Limb-fitting workshops need a multiaxial prosthetic foot for moderately active leg amputees who walk on pavements, slopes and rough ground. The ankle must give in lean, side tilt and twist, come back by itself without any power supply, and neither rattle nor develop play.

The workshops buy the foot, fit it and service it themselves. They want to suit the ankle's stiffness to the wearer, and to renew what wears, without replacing the whole foot. It should look like a bare foot in an open shoe and have a soft upper edge beside the leg's cosmetic cover. It is a middle-priced product.

The maker is an ordinary orthopaedic-component firm. It has machining, sheet and tube work, composites, and plastics and foam moulding. Suppliers cover castings, forgings, rubber, sintered parts, heat treatment and coatings.

| Need | Target or limit |
|---|---|
| Volume | 3,000 a year |
| Wearer | 75 kg; 900 N at the peak of a step |
| Structural tests, ISO 10328 level P4 | 1,230 N for two million cycles; 2,065 N proof; 3,100 N ultimate |
| Foot | left, 240 mm long, at most 95 mm wide |
| Shoe heel | 5 to 15 mm |
| Height, bare foot on the floor to top of leg connector | at most 100 mm |
| Mass | at most 750 g |
| Ankle motion | at least 12° toes down, 6° toes up, 6° tilt and 4° twist each way |
| Stiffness | three grades, changed with one hand tool |
| Surroundings | rain, splashes, sweat |
| Leg connector | male pyramid 11.5 mm high, 11.4 mm across flats projected to its root, flats leaning outward 14° going up; dome of 25 mm radius; gripped by four M8 set screws |

---

**What a step does to the ankle**

The peak of a step is 900 N. At push-off I let the floor's force stand 90 mm ahead of the leg's axis, so the ankle carries 900 × 0.09 = 81 N m. At heel strike I take 45 mm behind the axis, about 40 N m. The cyclic test raises both by 1,230/900, or 1.37 times. Nothing is driven, so there are no cables. The wearer's weight moves the ankle and something elastic returns it.

**One spring and one tie**

My first thought is two axles with a bumper on each side. Stacked 10 mm pins with 5 mm of metal above and below each take 40 mm of height. A crossed pair in one plane is lower, but neither version twists, and both have four bushes to wear. A single ball gives all three motions about one centre. From the underside of its support to the top of its pocket it needs 28 mm. The finished foot stands about 90 mm high, so the stacked axles would bring it to about 102 mm, over the limit.

The spring is one oval elastomer ring round the tie. The adapter's flange rolls on it. The rear is squeezed at heel strike, the front at roll-over and the sides in tilt. With the centre of the ring's push 25 mm ahead of the ball, push-off loads the ring with 81/0.025 = 3,240 N. The tie must then hold down 3,240 − 900 = 2,340 N.

That pull could pass through a rubber pad. A pad the size of the seat I have, about 280 mm² and 8 mm thick, would carry 8.4 MPa. At a modulus near 40 MPa it would give 1.7 mm at every step, and it would creep until the ankle rattled. So the pull goes through hard pieces: a steel fork with an 18 mm ball, a greased acetal socket, a steel plate and two M6 screws. The cup has about 200 mm² of projected area. With 200 N of seating force added to the pull, it carries 2,540/200 = 13 MPa.

The plate has to pass under the ball, so the fork is a closed frame that straddles it. The window is 22 mm wide and the plate 14 mm, which leaves 4 mm a side. At 7° of tilt the plate's underside, 16 mm below the ball's centre, moves 2 mm sideways.

An elastomer block above the ball presses it into the socket. Its cheeks grip the fork's legs and bring the foot back from twist.

**The ring's shape**

The ring is polyurethane, 90 Shore A in the middle grade, compression moulded. Its seat falls 8° toward the heel, because the longest stroke is there. The ring is about 25 mm tall at the rear and 19 mm in front. At 15° toes down the rear is squeezed by about 6 mm, or 24%. At its sides it stands about 2.4 mm proud of the fitted flange, so the nut preloads it and nothing is loose at rest. I estimate 39 N m at 10° toes down and 80 N m at 7° toes up, which is about what the two load cases ask. Both figures need a bench test.

**The adapter**

The connector fixes the top. The pyramid's neck is 13.2 mm across the flats at its narrowest, so 81 N m gives about 215 MPa. With the fillet's notch effect I estimate 300 MPa, and 700 MPa at the proof load. I choose stainless steel 420 tempered to 32 HRC, which yields at about 800 MPa. The same shape in high-strength titanium would be some 80 g lighter, but dearer to buy and to machine, and this is a middle-priced foot whose mass limit can be met without it.

The mass goes out of the drum instead. Its hollow, about 950 mm² by 21 mm, removes some 150 g and houses the joint. Cut from solid, the adapter would start as a 1.2 kg block and end near 0.2 kg, so at 3,000 a year I have it forged. The pyramid widens upward and cannot leave a die, so it is turned and milled afterwards.

**Closing the force in metal**

The fork's stud passes down through the keel to an M10 lock nut in the sole. At 40 N m the nut clamps with about 16 kN, taking a torque coefficient of 0.25. Against a plastic keel the 20 mm washer would press with 16,000/228 = 70 MPa for years, and the plastic would creep. I therefore put a forged aluminium 7075-T73 beam in the keel, 95 × 32 mm. The nut clamps 7 mm of it between washer and fork, metal on metal. The beam runs under both ends of the ring, so the ring's push and the fork's pull meet inside it.

The sloped seat and the shoe's grip also drag the ball fore and aft: 3,240 × sin 8° = 450 N plus some 180 N from the floor. I allow 700 N. At the fork's seat, 29.5 mm lower, rocking and pull together take off about 42 MPa, and the clamp gives 76 MPa, so the seat stays shut at 900 N. At the 1,230 N test the 42 MPa become 58 MPa. With the nut at 30 N m the clamp would give only 76 × 30/40 = 57 MPa, and the seat would be on the point of opening. At 40 N m it stays shut there too, which the cycle test must confirm. The fork is forged too, in hardened 420, with its ball polished.

The keel is PA6-GF30, moulded round the beam and carried on as a truss to 102 mm ahead of the axis, under the ball of the foot. There it turns up so that the foot rolls off it.

**A foot round the keel**

Three polyurethane foams do the rest. A soft heel wedge at 0.3 g/cm³ lies 7 to 9 mm thick under the keel's rear. A springy inner foot at 0.5 g/cm³ fills the truss bays and bends ahead of the keel. A skin at 0.4 g/cm³, 3.5 mm thick over the inner foot, forms the sole, the toes and a 2.7 mm collar. A separate pull-on shell could be renewed by itself, but it could shift and hold water, so I mould the skin in place. A worn skin then means a new foot body. Ring and ankle unit carry over, but the workshops have yet to say whether that is enough.

The keel is moulded round its beam and the wedge glued on. Inner foot and skin are then foamed in turn. Separately, the block goes into the adapter, then the fork with its greased ball. Socket and plate pass fore and aft through the fork's eye, and the two screws go in with removable thread locker. The ring is laid on its seat, the ankle unit lowered through it, and the washer and nut fitted through the 25 mm sole hole, which passes a 17 mm socket.

**Against the brief**

- Size: met; 240 mm long, about 84 mm wide, about 90 mm to the connector's top.
- Shoe heel: met; the heel is raised about 12 mm, and a 5 mm heel differs by about 3°, which the receiver's screws take up.
- Mass: met on paper. The design mass is 620 g; my sum of the pieces comes nearer 685 g, and a scale must settle it.
- Motion: laid out for 15° toes down, 7° toes up, 7° tilt and 5° twist, so the free travel is met. How much of it a step uses is to be tested: with the middle ring, 40 N m at heel strike should give only about 10°. That is short of the 12° asked, so I must work out a softer ring or ask the buyer whether free travel counts. With all three at their ends I estimate 1 mm left between fork and adapter. The flange then presses the soft collar by up to 1.9 mm. That stays open: the collar needs more room there.
- Stiffness grades: the exchange is met, with one nut to undo. I have estimated only the middle ring's stiffness; the other two still need a hardness, and all three are to be tested.
- Connector: made to the given sizes; the grip is to be tried in a receiver.
- 900 N steps: the pyramid, the beam and the fork's seat have margin by these sums; the ball's 8 mm necks, the plate and its screws still need theirs. All are still to be tested.
- ISO 10328: to be tested. The beam and the fork's seat are the tightest places. I estimate 138 MPa round the beam's washer seat at 1,230 N, against about 140 MPa for life when anodised. That is 6061-T6's figure; I count no more for 7075, since anodising costs it more. At 3,100 N the 138 MPa grow to 138 × 3,100/1,230 = 348 MPa. 6061-T6, with a tensile strength of about 310 MPa, would break there. Forged 7075-T73 has about 455 MPa, and its temper resists cracking in sweat. The nut's clamp adds little: about a tenth of it bears 1 mm beyond each side of the fork's foot, a steady 1,600 × 1/237 = 7 MPa. Being steady, it counts only in part toward fatigue. Yet 138 MPa against 140 leaves next to no margin, so the beam must be thicker than 7 mm at its washer seat before release. Above 900 × 76/42 = 1,630 N the fork's seat opens. At 3,100 N the stud then takes about 8,060 + 71,000/7.5 = 17,500 N, or 300 MPa, well within hardened 420. The keel's inner corners are next.
- Rain and sweat: to be tested. There are no seals and the sole hole is open, so I rely on stainless, anodised or zinc-coated metal and on plastics.
- Price at 3,000 a year: not costed.

Two more points are open. Full lean with full tilt squeezes the ring by about 28%, above the 25% I would like; the ring must be taller, or its maker must confirm 28% for life. The acetal socket is a wear part whose life only a cycle test will show, and with it whether the ankle stays free of play.

design.py (build123d, millimetres) builds the pieces and their assembly, and ends with product, the parts list, where each made piece names the folder of its shop programs. Its other words: bodies: what moves as one, the first standing still; joins: how the copies of a body hold; joints: a tree, each at 0 in the pose drawn; holds_by: the pair that keeps a setting, or hand, or load; springs: their two ends; order: each copy with the way it comes from, and how far; show: about six seconds of the product at work; part_of: the larger machine; in_place: wound, tied or threaded where it sits; limbs: a latch, tab or flap that bends as part of its piece; carries: the load of its use; yearly: how many are made in a year; spec: the ratings, loads, sizes and flows of such a product; turn: leaves its place by turning; drives: what moves each axis; tools: tool points with their payload. Part 1 of 2:

FILE: design.py
"""Multiaxial prosthetic foot, left, 24 cm, for a wearer of 75 kg.

An adapter rocks on an elastomer ring. A steel fork, whose ball lies between a socket and an elastomer block inside the adapter, ties it to a metal beam in the keel of a foamed foot.
All pieces share the fitter's frame: Z is the leg's axis, X points to the toes, Y to the little toe's side; the ball of the foot lies at Z = 0 and the heel is raised.
"""

import math
from functools import cache

from build123d import *


# The last. Each station is a frame of corners (y, z), from the big toe's side outward; the fair surface runs inside them.
HEEL_X, STATION_STEP = -63, 20
STATIONS = [HEEL_X, -46, *range(-STATION_STEP, 201, STATION_STEP)]
SIDES = UPPER, SOLE = 0, 1
HEEL_STRIP = -0.45  # the station at which the two sides meet behind the heel
UPPER_FRAMES = [  # seam, waist, shoulder, crown, crown, shoulder, waist, seam
    [(-9, 26), (-7, 44), (-5, 72), (-2, 102), (8, 102), (12, 72), (13, 44), (14, 26)],
    [(-25, 26), (-23, 44), (-16, 72), (-12, 102), (17, 102), (22, 72), (26, 44), (30, 26)],
    [(-31, 29), (-29, 49), (-25, 76), (-21, 105), (24, 104), (28, 74), (29, 45), (33, 25)],
    [(-35, 39), (-32, 59), (-28, 81), (-22, 106), (23, 105), (29, 75), (30, 45), (34, 22)],
    [(-36, 42), (-32, 60), (-28, 81), (-19, 101), (18, 100), (27, 71), (32, 43), (36, 20)],
    [(-34, 35), (-31, 53), (-24, 72), (-12, 86), (10, 86), (24, 65), (34, 38), (38, 17)],
    [(-34, 27), (-30, 44), (-23, 59), (-12, 69), (7, 67), (22, 51), (34, 29), (41, 12)],
    [(-35, 21), (-32, 35), (-24, 47), (-13, 54), (6, 50), (22, 40), (35, 24), (44, 10)],
    [(-38, 17), (-34, 30), (-26, 39), (-13, 40), (6, 37), (22, 31), (37, 22), (47, 10)],
    [(-38, 16), (-35, 28), (-26, 32), (-12, 30), (5, 28), (21, 25), (38, 22), (44, 10)],
    [(-35, 17), (-32, 27), (-24, 31), (-11, 27), (5, 23), (20, 21), (35, 20), (39, 10)],
    [(-36, 18), (-32, 28), (-22, 32), (-10, 27), (4, 20), (18, 18), (32, 16), (36, 10)],
    [(-33, 20), (-30, 28), (-21, 31), (-10, 24), (4, 17), (17, 16), (28, 15), (32, 10)],
    [(-31, 21), (-28, 27), (-20, 28), (-10, 22), (4, 16), (16, 14), (26, 14), (30, 10)],
]
SOLE_FRAMES = [  # inner edge, middle, outer edge
    [(-9, 13), (1, 13), (12, 13)],
    [(-22, 12), (1, 12), (25, 12)],
    [(-24, 14), (1, 12), (28, 12)],
    [(-22, 16), (1, 12), (28, 12)],
    [(-20, 16), (1, 11), (29, 10)],
    [(-20, 13), (2, 9), (31, 7)],
    [(-22, 7), (4, 4), (34, 3)],
    [(-27, 2), (4, 1), (37, 1)],
    [(-31, 0), (3, 0), (38, 0)],
    [(-30, 1), (3, 0), (37, 0)],
    [(-28, 5), (3, 3), (34, 3)],
    [(-28, 5), (2, 4), (31, 4)],
    [(-27, 7), (1, 6), (29, 6)],
    [(-26, 9), (1, 7), (27, 7)],
]
HEEL_BACK = {UPPER: [HEEL_X, -57, -51, -43, -43, -51, -57, HEEL_X], SOLE: [HEEL_X, -56, -41, -56, HEEL_X]}  # x of each corner of the first frame
SEAM_STEP = 0.25  # the sole stands back by this much at the mould's seam
UPRIGHT = {UPPER: 0.35, SOLE: 0.45}  # the share of the way to the next corner over which the wall leaves the seam plumb

# Toes, from the big one outward
BALL_X = 100
TOE_TIPS = [(160, 177, 168), (171, 176, 171), (171, 173, 164), (164, 165, 150), (150, 151, 141)]  # x of the inner corner, the tip, the outer corner
TOE_APEX = [0.55, 0.5, 0.4, 0.4, 0.4]  # where the tip lies across the toe
TOE_NOSE = [12, 9, 9, 9, 8]
TIP_FULLNESS, FLANK_FULLNESS = 2.2, 2.4  # 2 would be an ellipse
KNUCKLE_DIP, KNUCKLE_BACK, KNUCKLE_LENGTH = [0.03, 0.07, 0.11, 0.11, 0.11], 1.5, 7  # each toe dips behind its nail by this share of its height
CLEFT_X = (130, 170)
CLEFT_Y = [(-12.5, -8.5), (4, 6), (17, 19), (29.5, 30)]  # the slot and the three grooves
GROOVE_DEPTH, GROOVE_LENGTH, GROOVE_RUN_IN = {UPPER: 0.9, SOLE: 0.8}, {UPPER: 50, SOLE: 38}, 38
SLOT_ROOT, SLOT_WIDTH, SLOT_RUN_IN, ROOT_SLANT = 139, 2.5, 20, 3.5
NAILS = [(162, -21.5, 17), (166.5, -1.5, 8.5), (166.5, 10.5, 6.5), (157.5, 22.5, 7), (145.5, 32, 5.5)]  # x of the root, y, width
NAIL_DEPTHS, DIMPLE_DRAFT = (0.9, 0.6, 0.3, 0.2), 20  # at the root, the sides, the middle and toward the tip
MOULD_MARK, MOULD_MARK_DEPTH = (150, -1.5, 9), 0.7  # x of its rear, y, diameter

# The mesh of lines that carries the skin
TOE_LINES, CHAIN, GATHER_X, BALL_ROWS, TOE_ROWS, RIM_POINTS = [32, 8, 8, 8, 8], 16, 60, 14, 24, 48

# Collar and skin
RIM_Z, RIM_RISE, RIM_REACH, RIM_SLOPE = 71, 7, 45, 0.04  # the top line dips under the ankle bones
RIM_WALL, RIM_ROUND = 2.7, 1.6
COLLAR_FLARE, FLARE_DROP, LEDGE_Z = 1.3, 9, 47.5  # the room widens where the flange comes near, and ends on a ledge
SKIN_WALL = 3.5
SOLE_HOLE_D, SOLE_HOLE_BEVEL, NOTCH_D, NOTCH_TOP = 25, 0.8, 2.5, 15  # the hole passes a 17 mm socket

# Adapter. Pyramid and dome are the male half of the modular prosthetic pyramid connector, which a receiver grips with four M8 set screws.
PLATEAU_Z, PLATEAU_D, PLATEAU_STEP = 87, 24.6, 0.3  # its rim lies on the dome's sphere, so that a tilted receiver slides over it; a fine step runs round it
DOME_R, DOME_D, DOME_BEVEL = 25, 42.6, 30
PYRAMID_H, PYRAMID_TOP_D, PYRAMID_HEAD_D, PYRAMID_NECK_D = 11.5, 14.4, 19.6, 16
PYRAMID_ROOT_W, PYRAMID_LEAN, PYRAMID_FILLET = 11.4, 14, 3.2  # the root's fillet suits an end mill that reaches past the dome
PYRAMID_SHOULDER, HEAD_ROUND, NECK_FILLET, CROWN_STEP = 8.3, 4, 1.6, 0.3
DRUM_D, DRUM_SWELL, DRUM_NOSE_W, FORGE_DRAFT = 44.2, 1.6, 7, 3
DRUM_SEAM_Z, NOSE_SEAM_W = 76, 0.3  # one seam runs round the drum under the dome, and one down each of its noses
FLANGE_REAR, FLANGE_FRONT, FLANGE_W, FLANGE_STRAIGHT = 37, 41, 48.5, 8
FLANGE_TOP, FLANGE_EDGE_T = 61.5, 2.5
FLANGE_UNDER, FLANGE_BEVEL = 57.5, 0.8  # the bevel breaks the edges that meet the ring
ROCKER_FLAT_D = 46  # beyond it the underside rises, so that the flange rolls on the ring
RIB_W, RIB_ROOT_H, RIB_TIP_H, RIB_BLEND, RIB_FILLET = 4.6, 3.4, 1.6, 3, 2.2
SCREW_X, SCREW_D, SCREW_L, SCREW_PITCH, SCREW_CLEAR_D = 13, 6, 30, 1, 6.4
SINK_D, SINK_Z, SINK_ANGLE = 8.4, 85.6, 90  # the countersink begins at that height
POCKET_D, POCKET_TOP, POCKET_R, POCKET_FILLET = 39, 78.5, 4.2, 2.3  # the drum is hollow
PILLAR_X, PILLAR_W, PILLAR_R = 8.4, 10, 1.5  # a pillar round each screw bears the pressure plate
SOCKET_BORE, THREAD_FROM_Z = 22, 75.5  # the socket's bore runs into the pillars, up to their threads
PILOT_L, PILOT_TOP = 33, 81.5  # a slot in the pocket's roof, between the pillars
LEAD_IN = 0.5

# Joint
PIVOT_Z = 69.5
EYE_W, EYE_CORNERS, WINDOW_W, WINDOW_CORNERS, EYE_DRAFT, EYE_ROUND = 31, (10, 4), 22, (7, 3), 5, 1.5  # the fork's frame, across the foot; lower and upper corners
BAR_T, BAR_FROM_Z, LEG_BLEND = 9, 55, 10  # below that height the legs widen fore and aft, toward the fork's foot
FORK_SEAT, FORK_FOOT_TOP, FORK_FOOT_W, FORK_STOCK = 40, 46, 15, 1
BALL_D, NECK_D, NECK_R = 18, 8, 1.6  # the ball, and the neck on either side of it
STUD_D, STUD_PITCH, STUD_END, STUD_CHAMFER, STUD_FILLET, STUD_THREAD_TOP = 10, 1.5, 17, 1.5, 1, 35  # the thread runs out on the plain shank
PLATE_UNDER, PLATE_T, PLATE_L, PLATE_W, PLATE_PLAY = 53.5, 4.76, 38, 14, 0.2
CUP_RIM_Z, CUP_PLAY, CUP_RELIEF_D, CUP_DRAFT = 66.4, 0.05, 12.2, 0.5  # the socket; the necks tilt and twist in its relief
CUP_CORES, CUP_CORE_D, CUP_CORE_H = (15, 8), 2.8, 3.5  # four holes core out its thick corners
BLOCK_UNDER, BLOCK_PLAY, BLOCK_PRELOAD, CHEEK_PRELOAD = 67, 0.1, 0.3, 0.1  # the block is drawn at its free size
BLOCK_SLOT_L, BLOCK_SLOT_TOP, BLOCK_ROOM_D, BLOCK_WINDOW = 33, 76, 19, 12
SEAT_Z, SEAT_SLOPE = 35, 8  # the ring's seat falls toward the heel, where the stroke is longest
RING_BORE = (-21.5, 23, 34)  # rear, front, width
RING_INSET, RING_PLAY = 0.5, 0.3
RING_ROUND, RING_EDGE = 2, 1.2  # its outer top edge, and the others
RING_CROWN = 200  # radius of its top across the foot
RING_TOP = [(-38, 55), (-28, 56.3), (-18, 58.1), (-8, 60.3), (2, 60.9), (12, 59.3), (22, 58), (32, 58.2), (42, 58)]  # x, z; the ring is drawn at its free height

# Bought parts
HEAD_D, HEAD_H, HEAD_EDGE, HEAD_R, HEAD_TOP_D, SOCKET_AF, SOCKET_DEPTH, TIP_CHAMFER = 10.5, 3.3, 0.5, 5.6, 5, 4, 2.1, 0.6
WASHER_BORE, WASHER_D, WASHER_T = 10.5, 20, 2
NUT_AF, NUT_H, NUT_HEX_H, NUT_CROWN_D = 17, 10, 8.5, 15.5
NUT_DENTS, NUT_DENT_W, NUT_DENT_H = 3, 1.6, 0.6

# Keel, its insert, heel wedge and inner foot
KEEL_UNDER, KEEL_NOSE_TOP = 23, 23
KEEL_REAR, KEEL_FRONT, KEEL_W = -38, 102, 40
KEEL_PLAN = [(KEEL_REAR, 14), (-26, KEEL_W / 2), (KEEL_FRONT, KEEL_W / 2)]  # one side's corners
KEEL_UNDERSIDE = [(KEEL_REAR, 25), (-24, KEEL_UNDER), (33, KEEL_UNDER), (84, 12), (KEEL_FRONT, 15)]  # it turns up under the ball, so that the foot rolls off it
KEEL_BLENDS = [50, 50, 30]  # under the heel, the arch and the ball
KEEL_CORNER, KEEL_ROUND, INSTEP_X, INSTEP_BLEND = 12, 3, 52, 24
KEEL_WALL, KEEL_RIB, KEEL_DRAFT, BAY_ROUND, WEB_ROUND = 4, 2.3, 0.5, 1.5, 0.6
KEEL_WEB, TONGUE_COVER = 2.8, 1.8  # the web down its middle; the wall between the bays and the insert
KEEL_FLOOR = [2.5, 4, 3]  # under the arch, the ball and the nose
TRUSS_X = [59, 69, 78, 89]  # the diagonal ribs meet the floor and the deck there in turn
BOSS_H, BOSS_PLAY = 3.5, 0.2
INSERT_W, INSERT_CORNER, INSERT_ROUND, INSERT_DRAFT, INSERT_PLAY = 32, 4, 1, 5, 0.1
INSERT_REAR, INSERT_UNDER, INSERT_COVER = -29, 26, 2.4  # its back runs under the ring's seat, at that depth
TONGUE_BEND_X, TONGUE_BLEND, TONGUE_TIP = 38, 30, (66, 30.5, 33.8)  # x where it begins to taper; x, underside and top of its tip
HUB_D, HUB_TOP, HUB_ROUND = 30, 45, 1.5
NUT_SEAT, INSERT_BORE, INSERT_SINK_D = 33, 10.2, 12.6
NUT_SEAT_FILLET = 2.3  # round the washer's seat, where every step bends the insert most
WEDGE_FRONT, WEDGE_LEAN = -22, 3
INNER_NOSE_X, INNER_NOSE, INNER_STEP_X, INNER_STEP_LEAN = 130, 30, 45.5, 15
SLEEVE_WALL = 3.2
WEDGE_DENSITY, INNER_DENSITY, SKIN_DENSITY = 0.3, 0.5, 0.4  # g/cm3 of the three polyurethane foams; the moulds' charges are weighed by them

# Use
WEARER_KG, STEP_LOAD = 75, 900  # kg, and newtons at the peak of a step
PUSH_OFF_X = 90  # the floor's force stands there at push-off, which gives about 80 N m at the ankle
TOES_DOWN, TOES_UP, SIDE_TILT, TWIST, TOE_BEND = 15, 7, 7, 5, 20  # degrees
TOE_BEND_X, TOE_BEND_Z = 118, 16
HEEL_DROP = 5.25  # degrees by which the foot leans back when it stands without a shoe

DOME_Z = PLATEAU_Z - math.sqrt(DOME_R**2 - PLATEAU_D**2 / 4)
DOME_TOP_D = 2 * math.sqrt(DOME_R**2 - (PLATEAU_Z - PLATEAU_STEP - DOME_Z) ** 2)
DOME_EDGE_Z = DOME_Z + math.sqrt(DOME_R**2 - DOME_D**2 / 4)
SINK_TOP = SINK_Z + (SINK_D - SCREW_D) / 2 / math.tan(math.radians(SINK_ANGLE / 2))
DRUM_NOSE = DRUM_D / 2 + DRUM_SWELL
ROCKER_SLOPE = (FLANGE_TOP - FLANGE_EDGE_T - FLANGE_UNDER) / (FLANGE_FRONT - ROCKER_FLAT_D / 2)
PLATE_TOP = PLATE_UNDER + PLATE_T
NECK_Y = math.sqrt((BALL_D / 2 + NECK_R) ** 2 - (NECK_D / 2 + NECK_R) ** 2)  # where the ball's fillet meets the neck
SEAT = Plane.XY.offset(SEAT_Z).rotated((0, -SEAT_SLOPE, 0))
SLOT_W = FORK_FOOT_W + 2 * INSERT_PLAY
RING_X, RING_L = (RING_BORE[0] + RING_BORE[1]) / 2, RING_BORE[1] - RING_BORE[0]
WAYS = (1, -1)
ABOVE = (Align.CENTER, Align.CENTER, Align.MIN)
FLIP = Rot(180, 0, 0)
FAR = 150  # reaches past any piece's side


def tan(degrees):
    return math.tan(math.radians(degrees))


def level(z):
    return Plane.XY.offset(z)


def seat_z(x):
    return SEAT_Z + x * tan(SEAT_SLOPE)


def mix(a, b, t):
    return a + (b - a) * t


def between(p, q, t):
    return tuple(mix(a, b, t) for a, b in zip(p, q))


def clamp(t):
    return min(max(t, 0), 1)


def ease(t):
    return clamp(t) ** 2 * (3 - 2 * clamp(t))


def solve(f, low, high):
    """Where the rising function f passes zero."""
    for _ in range(22):
        mid = (low + high) / 2
        low, high = (mid, high) if f(mid) < 0 else (low, mid)
    return mid


def fair(corners, u):
    """The point on the fair curve inside a chain of corners; u counts corners from the second one."""
    i = min(int(u), len(corners) - 4)
    t = u - i
    a, b, c, d = (1 - t) ** 3, 3 * t**3 - 6 * t * t + 4, -3 * t**3 + 3 * t * t + 3 * t + 1, t**3
    return tuple((a * p + b * q + c * r + d * s) / 6 for p, q, r, s in zip(*corners[i : i + 4]))


@cache
def last_lines(side, inset):
    """The lengthwise chains of corners of the upper or the sole, inset by a wall. Each runs on round the heel into its twin of the other side."""
    inward = [(1, 0), (1, -0.2), (0.8, -0.9), (0.3, -1.3), (-0.3, -1.3), (-0.7, -1), (-1, -0.6), (-1, 0)] if side == UPPER else [(1, 0), (0.7, 0.9), (0, 1), (-0.8, 1), (-1, 0)]
    frames = []
    for x, upper, sole in zip(STATIONS, UPPER_FRAMES, SOLE_FRAMES):
        corners = zip(upper if side == UPPER else [upper[0], *sole, upper[-1]], HEEL_BACK[side], inward)
        frame = [(x * (back + inset) / HEEL_X if x < 0 else x, y + inset * dy, z + inset * dz - SEAM_STEP * side * (dz == 0)) for (y, z), back, (dy, dz) in corners]
        upright = [(*seam[:2], mix(seam[2], beside[2], UPRIGHT[side])) for seam, beside in (frame[:2], frame[:-3:-1])]
        frames.append([frame[0], upright[0], *frame[1:-1], upright[1], frame[-1]])
    return list(zip(frames[1][::-1], frames[0][::-1], *frames, frames[-1]))


@cache
def last_frame(side, s, inset):
    corners = [fair(line, s + 1) for line in last_lines(side, inset)]
    return [between(corners[1], corners[0], 2), *corners, between(corners[-2], corners[-1], 2)]


def last(side, s, t, wall=0):
    """A point of the last: s counts stations (-0.5 is the back of the heel), t runs from the inner seam (0) to the outer seam (1)."""
    frame = last_frame(side, s, wall + SEAM_STEP * side)
    return fair(frame, t * (len(frame) - 3))


def station(x):
    return STATIONS.index(0) + x / STATION_STEP


def across(side, x, y):
    return solve(lambda t: last(side, station(x), t)[1] - y, 0, 1)


def toe_sides(side, toe, x):
    """y of a toe's two sides at x."""
    clefts = [mix(*ys, (x - CLEFT_X[0]) / (CLEFT_X[1] - CLEFT_X[0])) for ys in CLEFT_Y]
    lines = [last(side, station(x), 0)[1], *clefts, last(side, station(x), 1)[1]]
    gap = (SLOT_WIDTH / 2 + SEAM_STEP * side) * ease(1 + (x - SLOT_ROOT) / SLOT_RUN_IN)
    return lines[toe] + gap * (toe == 1), lines[toe + 1] - gap * (toe == 0)


def toe_end(side, toe, f):
    """x of the toe's outline at the fraction f of its width."""
    inner, tip, outer = TOE_TIPS[toe]
    apex = TOE_APEX[toe]
    corner, off = (inner, 1 - f / apex) if f < apex else (outer, (f - apex) / (1 - apex))
    return mix(corner, tip, math.sqrt(max(1 - off**TIP_FULLNESS, 0))) - SEAM_STEP * side


def seam_level(side, x, y):
    inner, outer = (last(side, station(x), t) for t in (0, 1))
    return mix(inner[2], outer[2], (y - inner[1]) / (outer[1] - inner[1]))


def toe_point(side, toe, f, x):
    """A point of a toe: the last, sunk toward the clefts on both sides and behind the nail, and rounded off at the tip."""
    y = mix(*toe_sides(side, toe, x), f)
    grooves = [GROOVE_DEPTH[side] * ease((x - tips[2] + GROOVE_LENGTH[side]) / GROOVE_RUN_IN) for tips in TOE_TIPS[1:4]]
    sunk = [0, ease(1 + (x - SLOT_ROOT) / SLOT_RUN_IN), *grooves, 0][toe + (f > 0.5)]
    flank = mix(math.sin(math.pi * (f - 0.5)) ** 4, abs(2 * f - 1) ** FLANK_FULLNESS, sunk)
    nose = clamp(1 - (toe_end(side, toe, f) - x) / TOE_NOSE[toe]) ** TIP_FULLNESS
    dip = (side == UPPER) * KNUCKLE_DIP[toe] * ease(1 - abs(x - NAILS[toe][0] + KNUCKLE_BACK) / KNUCKLE_LENGTH) * (1 - flank)
    height = math.sqrt(max((1 - sunk * flank) * (1 - nose), 0)) * (1 - dip)
    return x, y, mix(seam_level(side, x, y), last(side, station(x), across(side, x, y))[2], height)


def toe_root(toe, f):
    """x of the slanting line across the foot at which the big toe parts from the others."""
    return SLOT_ROOT - ROOT_SLANT * (toe + f - 1)


def toe_lanes(*toes):
    """(toe, fraction of its width) of the lengthwise lines that carry the surface, closer together near the clefts."""
    even = [(toe, (k + 0.5) / TOE_LINES[toe]) for toe in toes for k in range(TOE_LINES[toe])]
    inside = [(toe, mix(f, ease(f), 1 if toe else 0.7)) for toe, f in even]
    return [(toes[0], 0), *inside, (toes[-1], 1)]


def chains(corners):
    """A row of corners cut into chains of equal length, whose fair curves meet without a kink."""
    bounds = range(1, len(corners), CHAIN)
    ends = [corners[0], *(between(corners[k - 1], corners[k], 0.5) for k in bounds[1:-1]), corners[-1]]
    return [[a, *corners[k : k + CHAIN], b] for a, b, k in zip(ends, ends[1:], bounds)]


def fair_edge(*parts):
    """One fair curve along chains that follow one another."""
    corners, knots = parts[0][:1], [0, 0, 0]
    for part in parts:
        corners += part[1:-1]
        knots += range(knots[-1], knots[-1] + len(part) - 2)
    return Edge.make_bspline([*corners, parts[-1][-1]], knots + knots[-1:] * 3, 3)


def section(upper, sole):
    """The outline across the foot: the upper, the sole, and the steps of the seam between them."""
    inner, outer = (Edge.make_line(upper[k][k], sole[k][k]) for k in (0, -1))
    return Wire([*map(fair_edge, upper), outer, *(fair_edge(*sole[k - 2 : k]) for k in range(len(sole), 0, -2)), inner])


def skinned(rows):
    return list(Shell.make_loft([section(*row) for row in rows]).faces())


def strip(one, other):
    return Face.make_surface_from_curves(fair_edge(*one), fair_edge(*other))


def heel_strip(upper, sole):
    step = Face.make_surface_from_curves(*(Edge.make_line(upper[k][k], sole[k][k]) for k in (0, -1)))
    return [step, *(strip(side[:2], [part[::-1] for part in side[:1:-1]]) for side in (upper, sole))]


def stations_to(x):
    return [HEEL_STRIP, *(k / 4 for k in range(-1, int(4 * station(x))))]


@cache
def outer_form():
    """The foot as the mould's two halves give it: heel to toe roots, the big toe, and the four joined toes."""
    lanes = toe_lanes(*range(len(TOE_TIPS)))
    at_ball = [[across(side, BALL_X, toe_point(side, *lane, BALL_X)[1]) for lane in lanes] for side in SIDES]

    def hind(side, s):
        gather = ease((s - station(GATHER_X)) / (station(BALL_X) - station(GATHER_X)))
        return chains([last(side, s, mix(clamp((k - 0.5) / sum(TOE_LINES)), t, gather)) for k, t in enumerate(at_ball[side])])

    def ball(side, share):
        return chains([toe_point(side, *lane, mix(BALL_X, toe_root(*lane), share)) for lane in lanes])

    def toes(side, which, share):
        return chains([toe_point(side, *lane, mix(toe_root(*lane), toe_end(side, *lane), math.sin(math.pi / 2 * share))) for lane in toe_lanes(*which)])

    rows = [[hind(side, s) for side in SIDES] for s in stations_to(BALL_X)]
    rows += [[ball(side, k / BALL_ROWS) for side in SIDES] for k in range(BALL_ROWS + 1)]
    for side, (_, inner, outer, _) in enumerate(rows[-1]):  # the root of the slot sinks to the seam
        inner[-1] = outer[0] = (SLOT_ROOT, inner[-1][1], seam_level(side, SLOT_ROOT, inner[-1][1]))
    faces = skinned(rows) + heel_strip(*rows[0])
    for which, part in (((0,), slice(0, 2)), ((1, 2, 3, 4), slice(2, 4))):
        ahead = [[toes(side, which, k / TOE_ROWS) for side in SIDES] for k in range(1, TOE_ROWS + 1)]
        faces += [*skinned([[side[part] for side in rows[-1]], *ahead]), strip(*ahead[-1])]
    return Solid(Shell(faces))


@cache
def inner_form():
    """The last less the skin, with a round nose at the roots of the toes."""

    def row(s, fullness=1):
        middle = between(last(UPPER, s, 0, SKIN_WALL), last(UPPER, s, 1, SKIN_WALL), 0.5)
        return [chains([between(middle, last(side, s, clamp((k - 0.5) / (4 * CHAIN)), SKIN_WALL), fullness) for k in range(4 * CHAIN + 2)]) for side in SIDES]

    root = INNER_NOSE_X - INNER_NOSE
    rows = [row(s) for s in stations_to(root)]
    rows += [row(station(root + INNER_NOSE * math.sin(turn)), math.cos(turn)) for turn in map(math.radians, range(0, 81, 10))]
    return Solid(Shell([*skinned(rows), *heel_strip(*rows[0]), strip(*rows[-1])]))


def top_line(turn):
    """A point of the collar's top line, and one further down the wall; turn is 0 at the instep and a right angle at the heel."""

    def on_last(r):
        return Vector(last(UPPER, -0.5 + r * station(BALL_X) * math.cos(turn), 0.5 + r * 0.5 * math.sin(turn)))

    def below(r):
        x, _, z = on_last(r)
        return RIM_Z + RIM_SLOPE * x + RIM_RISE * (x / RIM_REACH) ** 2 - z

    r = solve(below, 0, 1)
    return on_last(r), on_last(r + 0.01)


@cache
def collar_room():
    """The room for the ankle, and all that lies over the collar's rounded rim."""
    line = [top_line(math.pi * ((k + 0.5) / RIM_POINTS - 0.5)) for k in range(RIM_POINTS)]
    profiles = []
    for k, (top, lower) in enumerate(line):
        along = (line[(k + 1) % RIM_POINTS][0] - line[k - 1][0]).normalized()
        out = Vector(along.Y, -along.X).normalized()
        normal = (lower - top).cross(along).normalized()
        inside, up = top - out * RIM_WALL, Vector(0, 0, RIM_ROUND / 2)
        start = top + along.cross(normal) * RIM_ROUND + normal * RIM_ROUND / 3
        rim = Edge.make_bezier(start, top + up / 2 - normal * RIM_ROUND / 4, inside + up, inside - up)
        wide = inside + out * COLLAR_FLARE * clamp(math.sin(2 * math.atan2(top.Y, top.X)))
        profiles.append([Vector(start.X, start.Y, FAR), *(rim @ (i / 8) for i in range(9)), Vector(wide.X, wide.Y, top.Z - FLARE_DROP), Vector(wide.X, wide.Y, LEDGE_Z)])
    rings = [Wire(Edge.make_spline(list(points), periodic=True, parameters=list(range(RIM_POINTS + 1)))) for points in zip(*profiles)]
    bands = [Shell.make_loft(rings[:2], True), Shell.make_loft(rings[1:-2]), Shell.make_loft(rings[-3:], True)]
    return Solid(Shell([Face(rings[0]), *(face for band in bands for face in band.faces()), Face(rings[-1])]))


def skin_level(side, x, y):
    levels = [hit.Z for hit, _ in outer_form().find_intersection_points(Axis((x, y, 0), (0, 0, 1)))]
    return max(levels) if side == UPPER else min(levels)


@cache
def dimple(side, rear, y, width, depths):
    """What lies over a round, domed patch of the skin, which is sunk by depths: at its rear, its sides."""
    r, out, reach = width / 2, WAYS[side], 1.5
    x = rear + r
    spots = [(-1, 0, 0), (0, -0.7, 1), (0, 0.7, 1), (0, 0, 2), (0.5, 0, 3)]
    back, inner, outer, middle, ahead = (skin_level(side, x + i * r, y + j * r) - out * depths[k] for i, j, k in spots)

    def bow(near, far, i):  # corner i of the parabola through the middle and two (place, level) beside it
        (a, p), (b, q) = ((place, (z - middle) / place) for place, z in (near, far))
        bend = (q - p) / (b - a)
        return i * reach * (p - bend * a) + bend * reach**2 * (1 if i else -1)

    corners = [[(x + i * reach * r, y + j * reach * r, middle + bow((-1, back), (0.5, ahead), i) + bow((-0.7, inner), (0.7, outer), j)) for j in (-1, 0, 1)] for i in (-1, 0, 1)]
    flare = r * tan(DIMPLE_DRAFT)
    cone = Solid.make_cone(r - flare, r + flare, 2 * r, Plane((x, y, back - out * r), x_dir=(1, 0, 0), z_dir=(0, 0, out)))
    return Solid.extrude(Face.make_bezier_surface(corners), (0, 0, out * FAR / 5)) & cone


def hole_bevel():
    """What breaks the edge of the hole in the sole; it follows the sole round."""
    ways = [Vector(1, 0).rotate(Axis.Z, 360 * k / CHAIN) for k in range(CHAIN)]
    rim, profiles = SOLE_HOLE_D / 2, []
    for way in ways:
        edge = way * rim + Vector(0, 0, skin_level(SOLE, *tuple(way * rim)[:2]))
        slope = (way - Vector(0, 0, 1)) * SOLE_HOLE_BEVEL
        outer, inner = edge + way * SOLE_HOLE_BEVEL + slope, edge + way * SOLE_HOLE_BEVEL - slope * 2
        profiles.append([Vector(outer.X, outer.Y, 0), outer, inner, Vector(inner.X, inner.Y, KEEL_UNDER)])
    return Solid.make_loft([Wire(Edge.make_spline(list(points), periodic=True, parameters=list(range(CHAIN + 1)))) for points in zip(*profiles)], True)


def flange_outline(grow=0):
    """Half an ellipse behind the leg's axis and one ahead of it, with a short straight between them."""
    half = FLANGE_W / 2 + grow
    with BuildSketch(mode=Mode.PRIVATE) as outline:
        with BuildLine():
            rear = EllipticalCenterArc((0, 0), FLANGE_REAR + grow, half, start_angle=90, arc_size=180)
            front = EllipticalCenterArc((FLANGE_STRAIGHT, 0), FLANGE_FRONT - FLANGE_STRAIGHT + grow, half, start_angle=-90, arc_size=180)
            Line(rear @ 1, front @ 0)
            Line(front @ 1, rear @ 0)
        make_face()
    return outline.sketch


def drum_nose(height):
    return DRUM_NOSE - tan(FORGE_DRAFT) * height


@cache
def ribbed_flange():
    """The adapter's forged faces, untrimmed: the flange, and on it the drum, which swells toward a rib in front and one behind."""
    nose = Vector(DRUM_NOSE, DRUM_NOSE_W / 2)
    leave = nose.normalized().rotate(Axis.Z, math.degrees(math.acos(DRUM_D / 2 / nose.length))) * DRUM_D / 2
    root = nose + (nose - leave) * ((nose.Y - RIB_W / 2) / (leave.Y - nose.Y))
    with BuildPart(mode=Mode.PRIVATE) as part:
        with BuildSketch(level(FLANGE_TOP)) as plan:
            Circle(DRUM_D / 2)
            swell = [(root.X, -root.Y), (root.X, root.Y), (leave.X, leave.Y), (0, 0), (leave.X, -leave.Y)]
            for angle in (0, 180):
                Polygon(*swell, align=None, rotation=angle)
            Rectangle(FAR * 0.6, RIB_W)
            fillet(plan.vertices().filter_by(lambda v: abs(abs(v.X) - root.X) < 0.01), RIB_BLEND)
        extrude(amount=PLATEAU_Z + 1 - FLANGE_TOP, taper=FORGE_DRAFT)
        with Locations((0, 0, FLANGE_UNDER)):
            Box(FAR, FAR, FLANGE_TOP - FLANGE_UNDER, align=ABOVE)
        fillet(part.faces().sort_by(SortBy.AREA)[-2].inner_wires()[0].edges(), RIB_FILLET)
        with BuildSketch(Plane.XZ):  # the ribs' backs
            for way, tip in zip(WAYS, (FLANGE_FRONT, FLANGE_REAR)):
                with BuildLine():
                    corners = [(drum_nose(FAR / 3), FAR / 3), (drum_nose(RIB_ROOT_H), RIB_ROOT_H), (tip + 1, RIB_TIP_H)]
                    edge = FilletPolyline(*((way * x, FLANGE_TOP + z) for x, z in corners), radius=RIB_BLEND)
                    Polyline(edge @ 1, (way * FAR, FLANGE_TOP + RIB_TIP_H), edge @ 0)
                make_face()
        extrude(amount=FAR, both=True, mode=Mode.SUBTRACT)
        with BuildSketch(level(FLANGE_TOP)):  # the seams down the noses
            Rectangle(2 * DRUM_NOSE + SEAM_STEP, NOSE_SEAM_W + 2 * tan(FORGE_DRAFT) * (DRUM_SEAM_Z - FLANGE_TOP))
        extrude(amount=DRUM_SEAM_Z - FLANGE_TOP, taper=FORGE_DRAFT)
        crown = split(bisect_by=level(DRUM_SEAM_Z), mode=Mode.PRIVATE)  # the drum stands back above its seam
        split(bisect_by=level(DRUM_SEAM_Z), keep=Keep.BOTTOM)
        add(scale(crown, 1 - 2 * SEAM_STEP / DRUM_D, about=(0, 0, DRUM_SEAM_Z), mode=Mode.PRIVATE))
    return part.part


def pocket_plan(inset=0):
    """The hollow of the drum, between the two pillars."""
    with BuildSketch(mode=Mode.PRIVATE) as plan:
        Circle(POCKET_D / 2 - inset)
        with PolarLocations(PILLAR_X - inset, 2):
            RectangleRounded(POCKET_D, PILLAR_W + 2 * inset, PILLAR_R + inset, align=(Align.MIN, Align.CENTER), mode=Mode.SUBTRACT)
        fillet(plan.vertices().filter_by(lambda v: abs(v.X) > SCREW_X), POCKET_R - inset)
    return plan.sketch


def pocket(bottom, inset=0, rise=0):
    """The hollow from that height up, with the slot in its roof."""
    with BuildPart(mode=Mode.PRIVATE) as part:
        with BuildSketch(level(bottom)):
            add(pocket_plan(inset))
        extrude(amount=POCKET_TOP - bottom)
        fillet(part.edges().group_by(Axis.Z)[-1], POCKET_FILLET)
        with BuildSketch(level(THREAD_FROM_Z - POCKET_FILLET)):
            SlotOverall(PILOT_L - 2 * inset, 2 * (PILLAR_X - inset), rotation=90)
        extrude(amount=PILOT_TOP + rise - THREAD_FROM_Z + POCKET_FILLET)
        fillet(part.edges().group_by(Axis.Z)[-1], POCKET_FILLET)
    return part.part


@cache
def make_adapter():
    """Pyramid, dome, drum and flange in one piece. The joint lies in the hollow drum; the underside, which rolls on the ring, is smooth."""
    top, shoulder = PLATEAU_Z + PYRAMID_H, (PYRAMID_HEAD_D / 2, PLATEAU_Z + PYRAMID_SHOULDER)
    with BuildPart() as part:
        add(ribbed_flange())
        add(pocket(FLANGE_UNDER), mode=Mode.SUBTRACT)
        chamfer(part.faces().sort_by(Axis.Z)[0].inner_wires()[0].edges(), FLANGE_BEVEL)
        extrude(flange_outline(), FAR, dir=(0, 0, 1), mode=Mode.INTERSECT)
        with BuildSketch(Plane.XZ):  # the rocker
            start = Vector(ROCKER_FLAT_D / 2, FLANGE_UNDER)
            Polygon(start, start + (FLANGE_FRONT, 0), start + Vector(1, ROCKER_SLOPE) * FLANGE_FRONT, align=None)
        revolve(axis=Axis.Z, mode=Mode.SUBTRACT)
        chamfer(part.edges().filter_by(lambda e: e.bounding_box().max.Z < FLANGE_TOP - 1 and math.hypot((e @ 0.5).X, (e @ 0.5).Y) > ROCKER_FLAT_D / 2 + 1 and abs((e @ 0.5).Y) > 1), FLANGE_BEVEL)
        with Locations((0, 0, FLANGE_UNDER)):
            Cylinder(SOCKET_BORE / 2, THREAD_FROM_Z - FLANGE_UNDER, align=ABOVE, mode=Mode.SUBTRACT)
        with BuildSketch(level(FLANGE_UNDER)):  # the seat of the pressure plate
            SlotOverall(PLATE_L + 2 * PLATE_PLAY, PLATE_W + 2 * PLATE_PLAY)
        extrude(amount=PLATE_TOP - FLANGE_UNDER, mode=Mode.SUBTRACT)
        with BuildSketch(Plane.XZ):  # dome and plateau
            with BuildLine():
                dome = RadiusArc((DOME_D / 2, DOME_EDGE_Z), (DOME_TOP_D / 2, PLATEAU_Z - PLATEAU_STEP), -DOME_R)
                Polyline(dome @ 1, (PLATEAU_D / 2, PLATEAU_Z - PLATEAU_STEP), (PLATEAU_D / 2, PLATEAU_Z), (0, PLATEAU_Z), (0, FAR), (FAR, FAR),
                         dome @ 0 + Vector(1, -tan(DOME_BEVEL)) * 2 * DRUM_SWELL, dome @ 0)
            make_face()
        revolve(axis=Axis.Z, mode=Mode.SUBTRACT)
        with BuildSketch(Plane.XZ):  # the pyramid's round head
            with BuildLine():
                head = RadiusArc(shoulder, (PYRAMID_TOP_D / 2, top - CROWN_STEP), -HEAD_ROUND)
                Polyline(head @ 1, (PYRAMID_TOP_D / 2, top), (0, top), (0, PLATEAU_Z), (PYRAMID_NECK_D / 2, PLATEAU_Z), shoulder)
            make_face()
        revolve(axis=Axis.Z)
        fillet(part.edges().filter_by(GeomType.CIRCLE).filter_by(lambda e: abs(e.radius - PYRAMID_NECK_D / 2) < 0.01), NECK_FILLET)
        for plane in (Plane.XZ, Plane.YZ):  # its four flanks
            with BuildSketch(plane):
                with BuildLine():
                    corner = Vector(PYRAMID_ROOT_W / 2, PLATEAU_Z)
                    flank = FilletPolyline((PLATEAU_D, PLATEAU_Z), corner, corner + Vector(tan(PYRAMID_LEAN), 1) * 2 * PYRAMID_H, radius=PYRAMID_FILLET)
                    Line(flank @ 1, flank @ 0)
                make_face()
                mirror(about=Plane.YZ)
            extrude(amount=PLATEAU_D, both=True, mode=Mode.SUBTRACT)
        with Locations(*((way * SCREW_X, 0, FLANGE_UNDER) for way in WAYS)):
            Cylinder(SCREW_D / 2, PLATEAU_Z - FLANGE_UNDER, align=ABOVE, mode=Mode.SUBTRACT)
            Cylinder(SCREW_CLEAR_D / 2, THREAD_FROM_Z - FLANGE_UNDER, align=ABOVE, mode=Mode.SUBTRACT)
        with Locations(*((way * SCREW_X, 0, SINK_TOP + LEAD_IN) for way in WAYS)):
            Cylinder(SINK_D / 2, 2 * LEAD_IN, mode=Mode.SUBTRACT)
        with Locations(*((way * SCREW_X, 0, SINK_Z) for way in WAYS)):
            Cone(SCREW_D / 2, SINK_D / 2, SINK_TOP - SINK_Z, align=ABOVE, mode=Mode.SUBTRACT)
    return part.part


def rounded_frame(width, bottom, top, radii):
    with BuildSketch(mode=Mode.PRIVATE) as frame:
        with Locations((0, bottom)):
            Rectangle(width, top - bottom, align=ABOVE[1:])
        for end, radius in zip((0, -1), radii):
            fillet(frame.vertices().group_by(Axis.Y)[end], radius)
    return frame.sketch


@cache
def eye():
    """The fork's closed frame, across the foot, as it leaves the dies. Its legs widen toward its foot, where they are bent most."""
    bottom, top, foot = FORK_SEAT - 2 * FORK_STOCK, PIVOT_Z + BAR_T / 2, FORK_FOOT_W / 2 + FORK_STOCK
    with BuildPart(mode=Mode.PRIVATE) as part:
        with BuildSketch(Plane.YZ):
            add(rounded_frame(EYE_W, bottom, top, EYE_CORNERS))
            add(rounded_frame(WINDOW_W, FORK_FOOT_TOP, top - BAR_T, WINDOW_CORNERS), mode=Mode.SUBTRACT)
        extrude(amount=foot + FORK_STOCK, taper=EYE_DRAFT)
        with BuildSketch(Plane.XZ):
            with BuildLine():
                side = FilletPolyline((foot, 0), (foot, FORK_FOOT_TOP - FORK_STOCK), (BAR_T / 2, BAR_FROM_Z), (BAR_T / 2, FAR), radius=LEG_BLEND)
                Polyline(side @ 1, (FAR, FAR), (FAR, 0), side @ 0)
            make_face()
        extrude(amount=EYE_W, both=True, mode=Mode.SUBTRACT)
        faces = part.faces().filter_by(lambda f: f.normal_at().X > 0.5)
        fillet(faces.edges().filter_by(lambda e: sum(e in f.edges() for f in faces) == 1), EYE_ROUND)
        mirror(about=Plane.YZ)
    return part.part


def ball_room():
    """All that is cut away round the ball and its necks, between the fork's legs."""
    end, neck, reach = WINDOW_W / 2, NECK_D / 2, BALL_D
    leave = Vector(neck + NECK_R, NECK_Y) * (BALL_D / (BALL_D + 2 * NECK_R))
    with BuildPart(mode=Mode.PRIVATE) as part:
        with BuildSketch(level(PIVOT_Z)):
            with BuildLine():
                RadiusArc((BALL_D / 2, 0), leave, -BALL_D / 2)
                RadiusArc(leave, (neck, NECK_Y), NECK_R)
                Line((neck, NECK_Y), (neck, end - NECK_R))
                root = RadiusArc((neck, end - NECK_R), (neck + NECK_R, end), NECK_R)
                Polyline(root @ 1, (reach, end), (reach, 0))
                mirror(about=Plane.XZ)
            make_face()
        revolve(axis=Axis((0, 0, PIVOT_Z), (0, 1, 0)))
    return part.part


def ball(diameter=BALL_D, lift=0):
    return Solid.make_sphere(diameter / 2, Plane.XZ.shift_origin((0, 0, PIVOT_Z + lift)))


@cache
def make_fork():
    """The tie between adapter and keel. Its ball is the ankle's centre; the nut in the sole draws its foot into the slot of the keel's insert."""
    stud = STUD_D / 2
    with BuildPart() as part:
        add(eye())
        with Locations((0, 0, FORK_SEAT)):  # the foot's seat and its two flats
            Box(FORK_FOOT_W, FAR, FAR, align=ABOVE, mode=Mode.INTERSECT)
        add(ball(BALL_D + FORK_STOCK))
        add(ball_room(), mode=Mode.SUBTRACT)
        with BuildSketch(Plane.XZ):
            Polygon((0, STUD_END), (stud - STUD_CHAMFER, STUD_END), (stud, STUD_END + STUD_CHAMFER), (stud, FORK_SEAT), (0, FORK_SEAT), align=None)
        revolve(axis=Axis.Z)
        fillet(part.faces().filter_by(Plane.XY).sort_by(Axis.Z)[1].inner_wires()[0].edges(), STUD_FILLET)
    return part.part


@cache
def make_ball_socket():
    """The greased cup under the ball. It stands on the pressure plate and takes the fork's whole pull; the pillars centre it, and the screws clock it."""
    with BuildPart() as part:
        with BuildSketch(level(PLATE_TOP)):
            Circle(SOCKET_BORE / 2 - CUP_PLAY)
            Rectangle(FAR, PLATE_W, mode=Mode.INTERSECT)
            with GridLocations(2 * SCREW_X, 0, 2, 1):
                Circle(SCREW_CLEAR_D / 2, mode=Mode.SUBTRACT)
        extrude(amount=CUP_RIM_Z - PLATE_TOP, taper=CUP_DRAFT)
        chamfer(part.edges().group_by(Axis.Z)[-1].filter_by(lambda e: e.geom_type != GeomType.LINE and abs((e @ 0.5).Y) > 1), LEAD_IN)
        add(ball(BALL_D + 2 * CUP_PLAY, CUP_PLAY), mode=Mode.SUBTRACT)
        with Locations((0, 0, PIVOT_Z)):
            Cylinder(CUP_RELIEF_D / 2, FAR, rotation=(90, 0, 0), mode=Mode.SUBTRACT)
        with Locations((0, 0, PLATE_TOP)), GridLocations(*CUP_CORES, 2, 2):
            Cylinder(CUP_CORE_D / 2, CUP_CORE_H, align=ABOVE, mode=Mode.SUBTRACT)
    return part.part

@cache
def make_joint_block():
    """The elastic upper joint piece, which fills the top of the pocket and is open below. Its crown presses the ball into the socket,
    and its cheeks grip the heads of the fork's legs, which they bring back from twist."""
    with BuildPart() as part:
        add(pocket(BLOCK_UNDER, BLOCK_PLAY, BLOCK_PRELOAD))
        with BuildSketch(Plane.YZ):  # between the cheeks
            with Locations((0, BLOCK_SLOT_TOP)):
                RectangleRounded(BLOCK_SLOT_L, FAR, BAR_T / 2, align=(Align.CENTER, Align.MAX))
        extrude(amount=BAR_T / 2 - CHEEK_PRELOAD, both=True, mode=Mode.SUBTRACT)
        with BuildSketch(level(BLOCK_UNDER)):  # the ball's room, which holds its grease
            Circle(BLOCK_ROOM_D / 2)
            Rectangle(FAR, BLOCK_WINDOW)
        extrude(amount=BLOCK_SLOT_TOP - BLOCK_UNDER, mode=Mode.SUBTRACT)
        chamfer(part.edges().group_by(Axis.Z)[0].filter_by(Axis.Y), LEAD_IN)
        add(ball(), mode=Mode.SUBTRACT)
    return part.part


@cache
def make_pressure_plate():
    """It passes through the fork's eye, bears the whole floor of the socket, and carries the fork's pull into the two screws."""
    with BuildPart() as part:
        with BuildSketch(level(PLATE_UNDER)):
            SlotOverall(PLATE_L, PLATE_W)
            with GridLocations(2 * SCREW_X, 0, 2, 1):
                Circle(SCREW_CLEAR_D / 2, mode=Mode.SUBTRACT)
        extrude(amount=PLATE_T)
    return part.part


def over_seat(height=0):
    """All that lies over the ring's seat, or over a plane so far above it."""
    return Pos(0, 0, height) * SEAT * Box(FAR, FAR, FAR, align=ABOVE, mode=Mode.PRIVATE)


def bore_plan(inset=0):
    """The ring's bore, and the boss that centres it."""
    with BuildSketch(mode=Mode.PRIVATE) as plan:
        with Locations((RING_X, 0)):
            SlotOverall(RING_L - 2 * inset, RING_BORE[2] - 2 * inset)
    return plan.sketch


@cache
def make_rocking_ring():
    """Its tall rear yields at heel strike, its front bears the roll-over, its sides take tilt and twist. The sole nut preloads it.
    Its top is crowned both ways, so that the flange rolls on to it and squeezes no place by more than a quarter at the end of any axis."""
    edge = FLANGE_W / 2 + 1
    drop = RING_CROWN - math.sqrt(RING_CROWN**2 - edge**2)
    with BuildPart() as part:
        for x, z in RING_TOP:
            with BuildSketch(Plane.YZ.offset(x)):
                with BuildLine():
                    crown = ThreePointArc((-edge, z - drop), (0, z), (edge, z - drop))
                    Polyline(crown @ 1, (edge, 0), (-edge, 0), crown @ 0)
                make_face()
        loft()
        extrude(flange_outline(-RING_INSET) - bore_plan(), FAR, dir=(0, 0, 1), mode=Mode.INTERSECT)
        add(over_seat(), mode=Mode.INTERSECT)
        under, top = (part.faces().sort_by(Axis.Z)[k] for k in (0, -1))
        edges = [*top.inner_wires()[0].edges(), *under.edges()]
        fillet(top.outer_wire().edges(), RING_ROUND)
        fillet(edges, RING_EDGE)
    return part.part


def rounded_plan(half, radius):
    with BuildSketch(mode=Mode.PRIVATE) as plan:
        Polygon(*((x, -y) for x, y in half), *half[::-1], align=None)
        fillet(plan.vertices(), radius)
    return plan.sketch


def insert_section(beyond=0):
    """The beam along the keel: a heel that runs under the rear of the ring, and a tapered tongue that runs on past its front."""
    tip, tip_under, tip_top = TONGUE_TIP
    back = [(x, seat_z(x) - INSERT_COVER) for x in (TONGUE_BEND_X, INSERT_REAR - beyond)]
    with BuildSketch(mode=Mode.PRIVATE) as section:
        Polygon((INSERT_REAR - beyond, INSERT_UNDER), (TONGUE_BEND_X, INSERT_UNDER), (tip + beyond, tip_under), (tip + beyond, tip_top), *back, align=None)
        fillet(section.vertices().group_by(Axis.X)[1], TONGUE_BLEND)
    return section.sketch


def insert_parting():
    """The plane in which its dies meet, from the middle of its heel to the middle of its tip."""
    heel, tip = (Vector(edge.center().X, 0, edge.center().Y) for edge in insert_section().edges().filter_by(Axis.Y).sort_by(Axis.X))
    return Plane((heel + tip) / 2, x_dir=tip - heel, z_dir=(tip - heel).cross(Vector(0, 1, 0)))


@cache
def bolt_room():
    """What the moulds' pins keep open through the foot: the hole in the sole up to the washer's seat, the stud's bore and the fork's slot."""
    with BuildPart(mode=Mode.PRIVATE) as part:
        Cylinder(SOLE_HOLE_D / 2, NUT_SEAT, align=ABOVE)
        fillet(part.edges().sort_by(Axis.Z)[-1], NUT_SEAT_FILLET)
        with Locations((0, 0, FORK_SEAT)):
            Box(SLOT_W, HUB_D, FAR, align=ABOVE)
        with BuildSketch(Plane.XZ):
            sink = (INSERT_SINK_D - INSERT_BORE) / 2
            Polygon((0, NUT_SEAT), (INSERT_BORE / 2, NUT_SEAT), (INSERT_BORE / 2, FORK_SEAT - sink), (INSERT_SINK_D / 2, FORK_SEAT), (0, FORK_SEAT), align=None)
        revolve(axis=Axis.Z)
    return part.part


@cache
def insert_body():
    """The insert as it leaves the dies; no sharp edge notches the keel."""
    with BuildPart(mode=Mode.PRIVATE) as part:
        with BuildSketch(Plane.XZ):
            add(insert_section(LEAD_IN))
        extrude(amount=INSERT_W, both=True)
        with BuildSketch(level(INSERT_UNDER)):
            Circle(HUB_D / 2)
        extrude(amount=HUB_TOP - INSERT_UNDER, taper=FORGE_DRAFT)
        fillet(part.faces().filter_by(GeomType.CONE).edges().filter_by(lambda e: e.is_closed), HUB_ROUND)
        with BuildSketch(insert_parting()):
            RectangleRounded(TONGUE_TIP[0] - INSERT_REAR, INSERT_W, INSERT_CORNER)
        extrude(amount=INSERT_W, both=True, taper=INSERT_DRAFT, mode=Mode.INTERSECT)
        walls = part.faces().filter_by(lambda f: any(abs(insert_parting().to_local_coords(v.center()).Z) < 0.01 for v in f.vertices()))
        fillet(walls.edges().filter_by(lambda e: sum(e in f.edges() for f in walls) == 1), INSERT_ROUND)
    return part.part


@cache
def make_keel_insert():
    """The fork's pull and the ring's push meet in this beam, so that the plastic carries only the floor's force.
    The nut clamps its hub between the fork's foot and the washer, metal on metal, and its slot holds the fork against the nut's 40 N m."""
    with BuildPart() as part:
        add(insert_body())
        add(bolt_room(), mode=Mode.SUBTRACT)
        with BuildSketch(Plane.XZ):  # the slot's lead-in
            with Locations((0, HUB_TOP - LEAD_IN)):
                Trapezoid(SLOT_W + 4 * LEAD_IN, 2 * LEAD_IN, 45, rotation=180, align=(Align.CENTER, Align.MAX))
        extrude(amount=HUB_D, both=True, mode=Mode.SUBTRACT)
    return part.part


@cache
def keel_side():
    with BuildSketch(mode=Mode.PRIVATE) as side:
        Polygon(*KEEL_UNDERSIDE, (KEEL_FRONT, KEEL_NOSE_TOP), *((x, seat_z(x)) for x in (INSTEP_X, KEEL_REAR)), align=None)
        for corner, radius in zip(KEEL_UNDERSIDE[1:], KEEL_BLENDS):
            fillet(side.vertices().sort_by_distance(corner)[0], radius)
        fillet(side.vertices().sort_by_distance((KEEL_FRONT, KEEL_NOSE_TOP))[0], KEEL_WALL)
        fillet(side.vertices().sort_by(Axis.Y)[-1], INSTEP_BLEND)
    return side.sketch


@cache
def keel_body():
    with BuildPart(mode=Mode.PRIVATE) as part:
        with BuildSketch(Plane.XZ):
            add(keel_side())
        extrude(amount=KEEL_W, both=True)
        extrude(rounded_plan(KEEL_PLAN, KEEL_CORNER), FAR, mode=Mode.INTERSECT)
        under = part.faces().filter_by(lambda f: f.normal_at().Z < -0.5)
        fillet(under.edges().filter_by(lambda e: sum(e in f.edges() for f in under) == 1), KEEL_ROUND)
        with BuildSketch(Plane(SEAT.origin, x_dir=SEAT.y_dir, z_dir=SEAT.x_dir)):  # the deck widens under the ring's sides
            Polygon((FLANGE_W / 2 + 1, 0), (FLANGE_W / 2 + 1, -KEEL_RIB), (KEEL_W / 2 - 1, -KEEL_WALL), (0, -KEEL_WALL), (0, 0), align=None)
            mirror(about=Plane.YZ)
        add(extrude(amount=FAR, both=True, mode=Mode.PRIVATE) & extrude(flange_outline(), FAR, dir=(0, 0, 1), mode=Mode.PRIVATE))
    return part.part


def along(line, x):
    """z of a chain of corners (x, z) at x."""
    (x0, z0), (x1, z1) = next(pair for pair in zip(line, line[1:]) if x <= pair[1][0])
    return mix(z0, z1, (x - x0) / (x1 - x0))


@cache
def keel_bays():
    """The bays on either side of the keel's web, between deck, floor and diagonal ribs. The inner foot's foam fills and grips them."""
    deck = [*((x, seat_z(x)) for x in (KEEL_REAR, INSTEP_X)), (KEEL_FRONT, KEEL_NOSE_TOP)]
    nodes = [Vector(x, along((KEEL_UNDERSIDE, deck)[k % 2], x) + WAYS[k % 2] * KEEL_RIB / 2) for k, x in enumerate(TRUSS_X)]
    floor = [(x, z + wall) for (x, z), wall in zip(KEEL_UNDERSIDE[2:], KEEL_FLOOR)]
    roof = [(KEEL_FRONT, KEEL_NOSE_TOP - KEEL_WEB), *((x, seat_z(x) - KEEL_WALL) for x in (INSTEP_X, floor[0][0]))]
    with BuildSketch(mode=Mode.PRIVATE) as bays:
        Polygon(*floor, *roof, align=None)
        with Locations((TONGUE_BEND_X, 0)):
            Rectangle(KEEL_FRONT - KEEL_WALL - TONGUE_BEND_X, FAR, align=(Align.MIN, Align.CENTER), mode=Mode.INTERSECT)
        offset(insert_section(), TONGUE_COVER, mode=Mode.SUBTRACT)
        for a, b in zip(nodes, nodes[1:]):
            with Locations((a + b) / 2):
                Rectangle((b - a).length + KEEL_WALL, KEEL_RIB, math.degrees(math.atan2(b.Y - a.Y, b.X - a.X)), mode=Mode.SUBTRACT)
    with BuildPart(mode=Mode.PRIVATE) as part:
        with BuildSketch(Plane.XZ.offset(KEEL_W / 2 + 1)):
            add([face for face in bays.faces() if face.area > KEEL_WALL**2])
            offset(amount=-BAY_ROUND, kind=Kind.INTERSECTION)
            offset(amount=BAY_ROUND)
        extrude(amount=KEEL_W / 2 + 1 - KEEL_WEB / 2, dir=(0, 1, 0), taper=KEEL_DRAFT)
        fillet(part.edges().group_by(Axis.Y)[-1], WEB_ROUND)
        mirror(about=Plane.XZ)
    return part.part


@cache
def make_keel():
    """The stiff core, from the heel to the ball: a casing round the insert, whose deck bears the ring, and a truss ahead of it."""
    with BuildPart() as part:
        with BuildSketch(level(INSERT_UNDER)):  # the boss that centres the ring
            add(bore_plan(BOSS_PLAY))
        extrude(amount=HUB_TOP - INSERT_UNDER, taper=KEEL_DRAFT)
        add(over_seat(BOSS_H), mode=Mode.SUBTRACT)
        chamfer(part.faces().sort_by(Axis.Z)[-1].edges(), LEAD_IN)
        add(keel_body())
        add([keel_bays(), insert_body(), bolt_room()], mode=Mode.SUBTRACT)
    return part.part


@cache
def foot_core():
    """What the skin is cast round: inner foot, keel, insert and wedge as one lump."""
    with BuildPart(mode=Mode.PRIVATE) as part:
        add(inner_form())
        with BuildSketch(Plane.XZ):
            rear, front = ((x, seat_z(x)) for x in (KEEL_REAR, INNER_STEP_X))
            Polygon((-FAR, rear[1]), rear, front, (INNER_STEP_X + FAR * tan(INNER_STEP_LEAN), front[1] + FAR), (-FAR, front[1] + FAR), align=None)
        extrude(amount=FAR, both=True, mode=Mode.SUBTRACT)
        Cylinder(SOLE_HOLE_D / 2 + SLEEVE_WALL, KEEL_UNDER, align=ABOVE, mode=Mode.SUBTRACT)
        add(bolt_room(), mode=Mode.SUBTRACT)
    return part.part


@cache
def wedge_room():
    with BuildPart(mode=Mode.PRIVATE) as part:
        with BuildSketch(Plane.XZ):
            Polygon((-FAR, 0), *((WEDGE_FRONT + (z - KEEL_UNDER) * tan(WEDGE_LEAN), z) for z in (0, LEDGE_Z)), (-FAR, LEDGE_Z), align=None)
        extrude(amount=FAR, both=True)
    return part.part


@cache
def make_heel_wedge():
    """Soft foam that fills the heel under, beside and behind the keel, and cushions heel strike."""
    with BuildPart() as part:
        add(foot_core())
        add(wedge_room(), mode=Mode.INTERSECT)
        add(keel_body(), mode=Mode.SUBTRACT)
    return part.part


@cache
def make_inner_foot():
    """Springy foam round the keel; it is the cushion under arch and ball, and ahead of the keel it bends at toe-off."""
    with BuildPart() as part:
        add(foot_core())
        add(wedge_room(), mode=Mode.SUBTRACT)
        add(keel_body() - keel_bays(), mode=Mode.SUBTRACT)
    return part.part


@cache
def foot_outside():
    """The foot body as it leaves the mould, without the joint."""
    with BuildPart(mode=Mode.PRIVATE) as part:
        add(outer_form())
        nails = [dimple(UPPER, *nail, NAIL_DEPTHS) for nail in NAILS]
        mould_mark = dimple(SOLE, *MOULD_MARK, (MOULD_MARK_DEPTH,) * 4)  # under the second toe
        add([collar_room(), mould_mark, *nails], mode=Mode.SUBTRACT)
        well = extrude(flange_outline(RING_PLAY - RING_INSET), LEDGE_Z + 1, dir=(0, 0, 1), mode=Mode.PRIVATE)
        add(well & over_seat(), mode=Mode.SUBTRACT)  # the ring's well
        add([bolt_room(), hole_bevel()], mode=Mode.SUBTRACT)
        with Locations((-SOLE_HOLE_D / 2, 0)):  # the notch behind the hole
            Cylinder(NOTCH_D / 2, NOTCH_TOP, align=ABOVE, mode=Mode.SUBTRACT)
    return part.part


@cache
def make_skin():
    """Sole, toes and collar; a sleeve of it lines the hole in the sole."""
    with BuildPart() as part:
        add(foot_outside())
        add(foot_core(), mode=Mode.SUBTRACT)
    return part.part


def make_screw():
    """ISO 7380 M6 x 30"""
    with BuildPart() as part:
        with BuildSketch(Plane.XZ):
            with BuildLine():
                head = RadiusArc((HEAD_D / 2, HEAD_EDGE), (HEAD_TOP_D / 2, HEAD_H), -HEAD_R)
                Polyline(head @ 1, (0, HEAD_H), (0, -SCREW_L), (SCREW_D / 2, -SCREW_L), (SCREW_D / 2, 0), (HEAD_D / 2, 0), head @ 0)
            make_face()
        revolve(axis=Axis.Z)
        chamfer(part.edges().sort_by(Axis.Z)[0], TIP_CHAMFER)
        with BuildSketch(level(HEAD_H)):
            RegularPolygon(SOCKET_AF / 2, 6, major_radius=False)
        extrude(amount=-SOCKET_DEPTH, mode=Mode.SUBTRACT)
    return part.part


def make_washer():
    """ISO 7089 M10"""
    with BuildPart() as part:
        Cylinder(WASHER_D / 2, WASHER_T, align=ABOVE)
        Hole(WASHER_BORE / 2)
    return part.part


def make_lock_nut():
    """DIN 980 M10, all metal"""
    face, corner = NUT_AF / 2 - LEAD_IN, NUT_AF / 2 / math.cos(math.pi / 6) + LEAD_IN
    bevel = (corner - face) * tan(30)
    with BuildPart() as part:
        with BuildSketch():
            RegularPolygon(NUT_AF / 2, 6, major_radius=False)
        extrude(amount=NUT_H)
        with BuildSketch(Plane.XZ):
            Polygon((0, 0), (face, 0), (corner, bevel), (corner, NUT_HEX_H - bevel), (face, NUT_HEX_H), (NUT_CROWN_D / 2, NUT_H), (0, NUT_H), align=None)
        revolve(axis=Axis.Z, mode=Mode.INTERSECT)
        Hole(STUD_D / 2)
        with Locations((0, 0, NUT_H - NUT_DENT_H)), PolarLocations(NUT_AF / 2, NUT_DENTS, 90):  # the dents that lock it
            Box(NUT_AF - STUD_D - NUT_DENT_W, NUT_DENT_W, NUT_H, align=ABOVE, mode=Mode.SUBTRACT)
    return part.part


LEANING = Rot(0, 0, -90) * Rot(0, -HEEL_DROP, 0)
STAND = Pos(0, 0, -min((LEANING * Pos(last(SOLE, s / 8, t / 16))).position.Z for s in range(80) for t in range(17))) * LEANING


def point(x, y, z):
    return list((STAND * Pos(x, y, z)).position)


def heading(x, y, z):
    return list((LEANING * Pos(x, y, z)).position)


if __name__ == "__main__":
    screw = make_screw()
    assembly = Compound(children=[
        STAND * make_keel(),  # Keel-1
        STAND * make_keel_insert(),  # Keel insert-1
        STAND * make_heel_wedge(),  # Heel wedge-1
        STAND * make_inner_foot(),  # Inner foot-1
        STAND * make_skin(),  # Skin-1
        STAND * make_rocking_ring(),  # Rocking ring-1
        STAND * make_fork(),  # Fork-1
        STAND * make_ball_socket(),  # Ball socket-1
        STAND * make_joint_block(),  # Joint block-1
        STAND * make_adapter(),  # Adapter-1
        STAND * make_pressure_plate(),  # Pressure plate-1
        *[STAND * Pos(x, 0, PLATE_UNDER) * FLIP * screw for x in (SCREW_X, -SCREW_X)],  # Screw
        STAND * Pos(0, 0, NUT_SEAT) * FLIP * make_washer(),  # Washer-1
        STAND * Pos(0, 0, NUT_SEAT - WASHER_T) * FLIP * make_lock_nut(),  # Lock nut-1
    ])

UP, DOWN = heading(0, 0, 1), heading(0, 0, -1)
product = {
    "name": "Multiaxial prosthetic foot",
    "yearly": 3000,
    "part_of": "modular leg prosthesis",
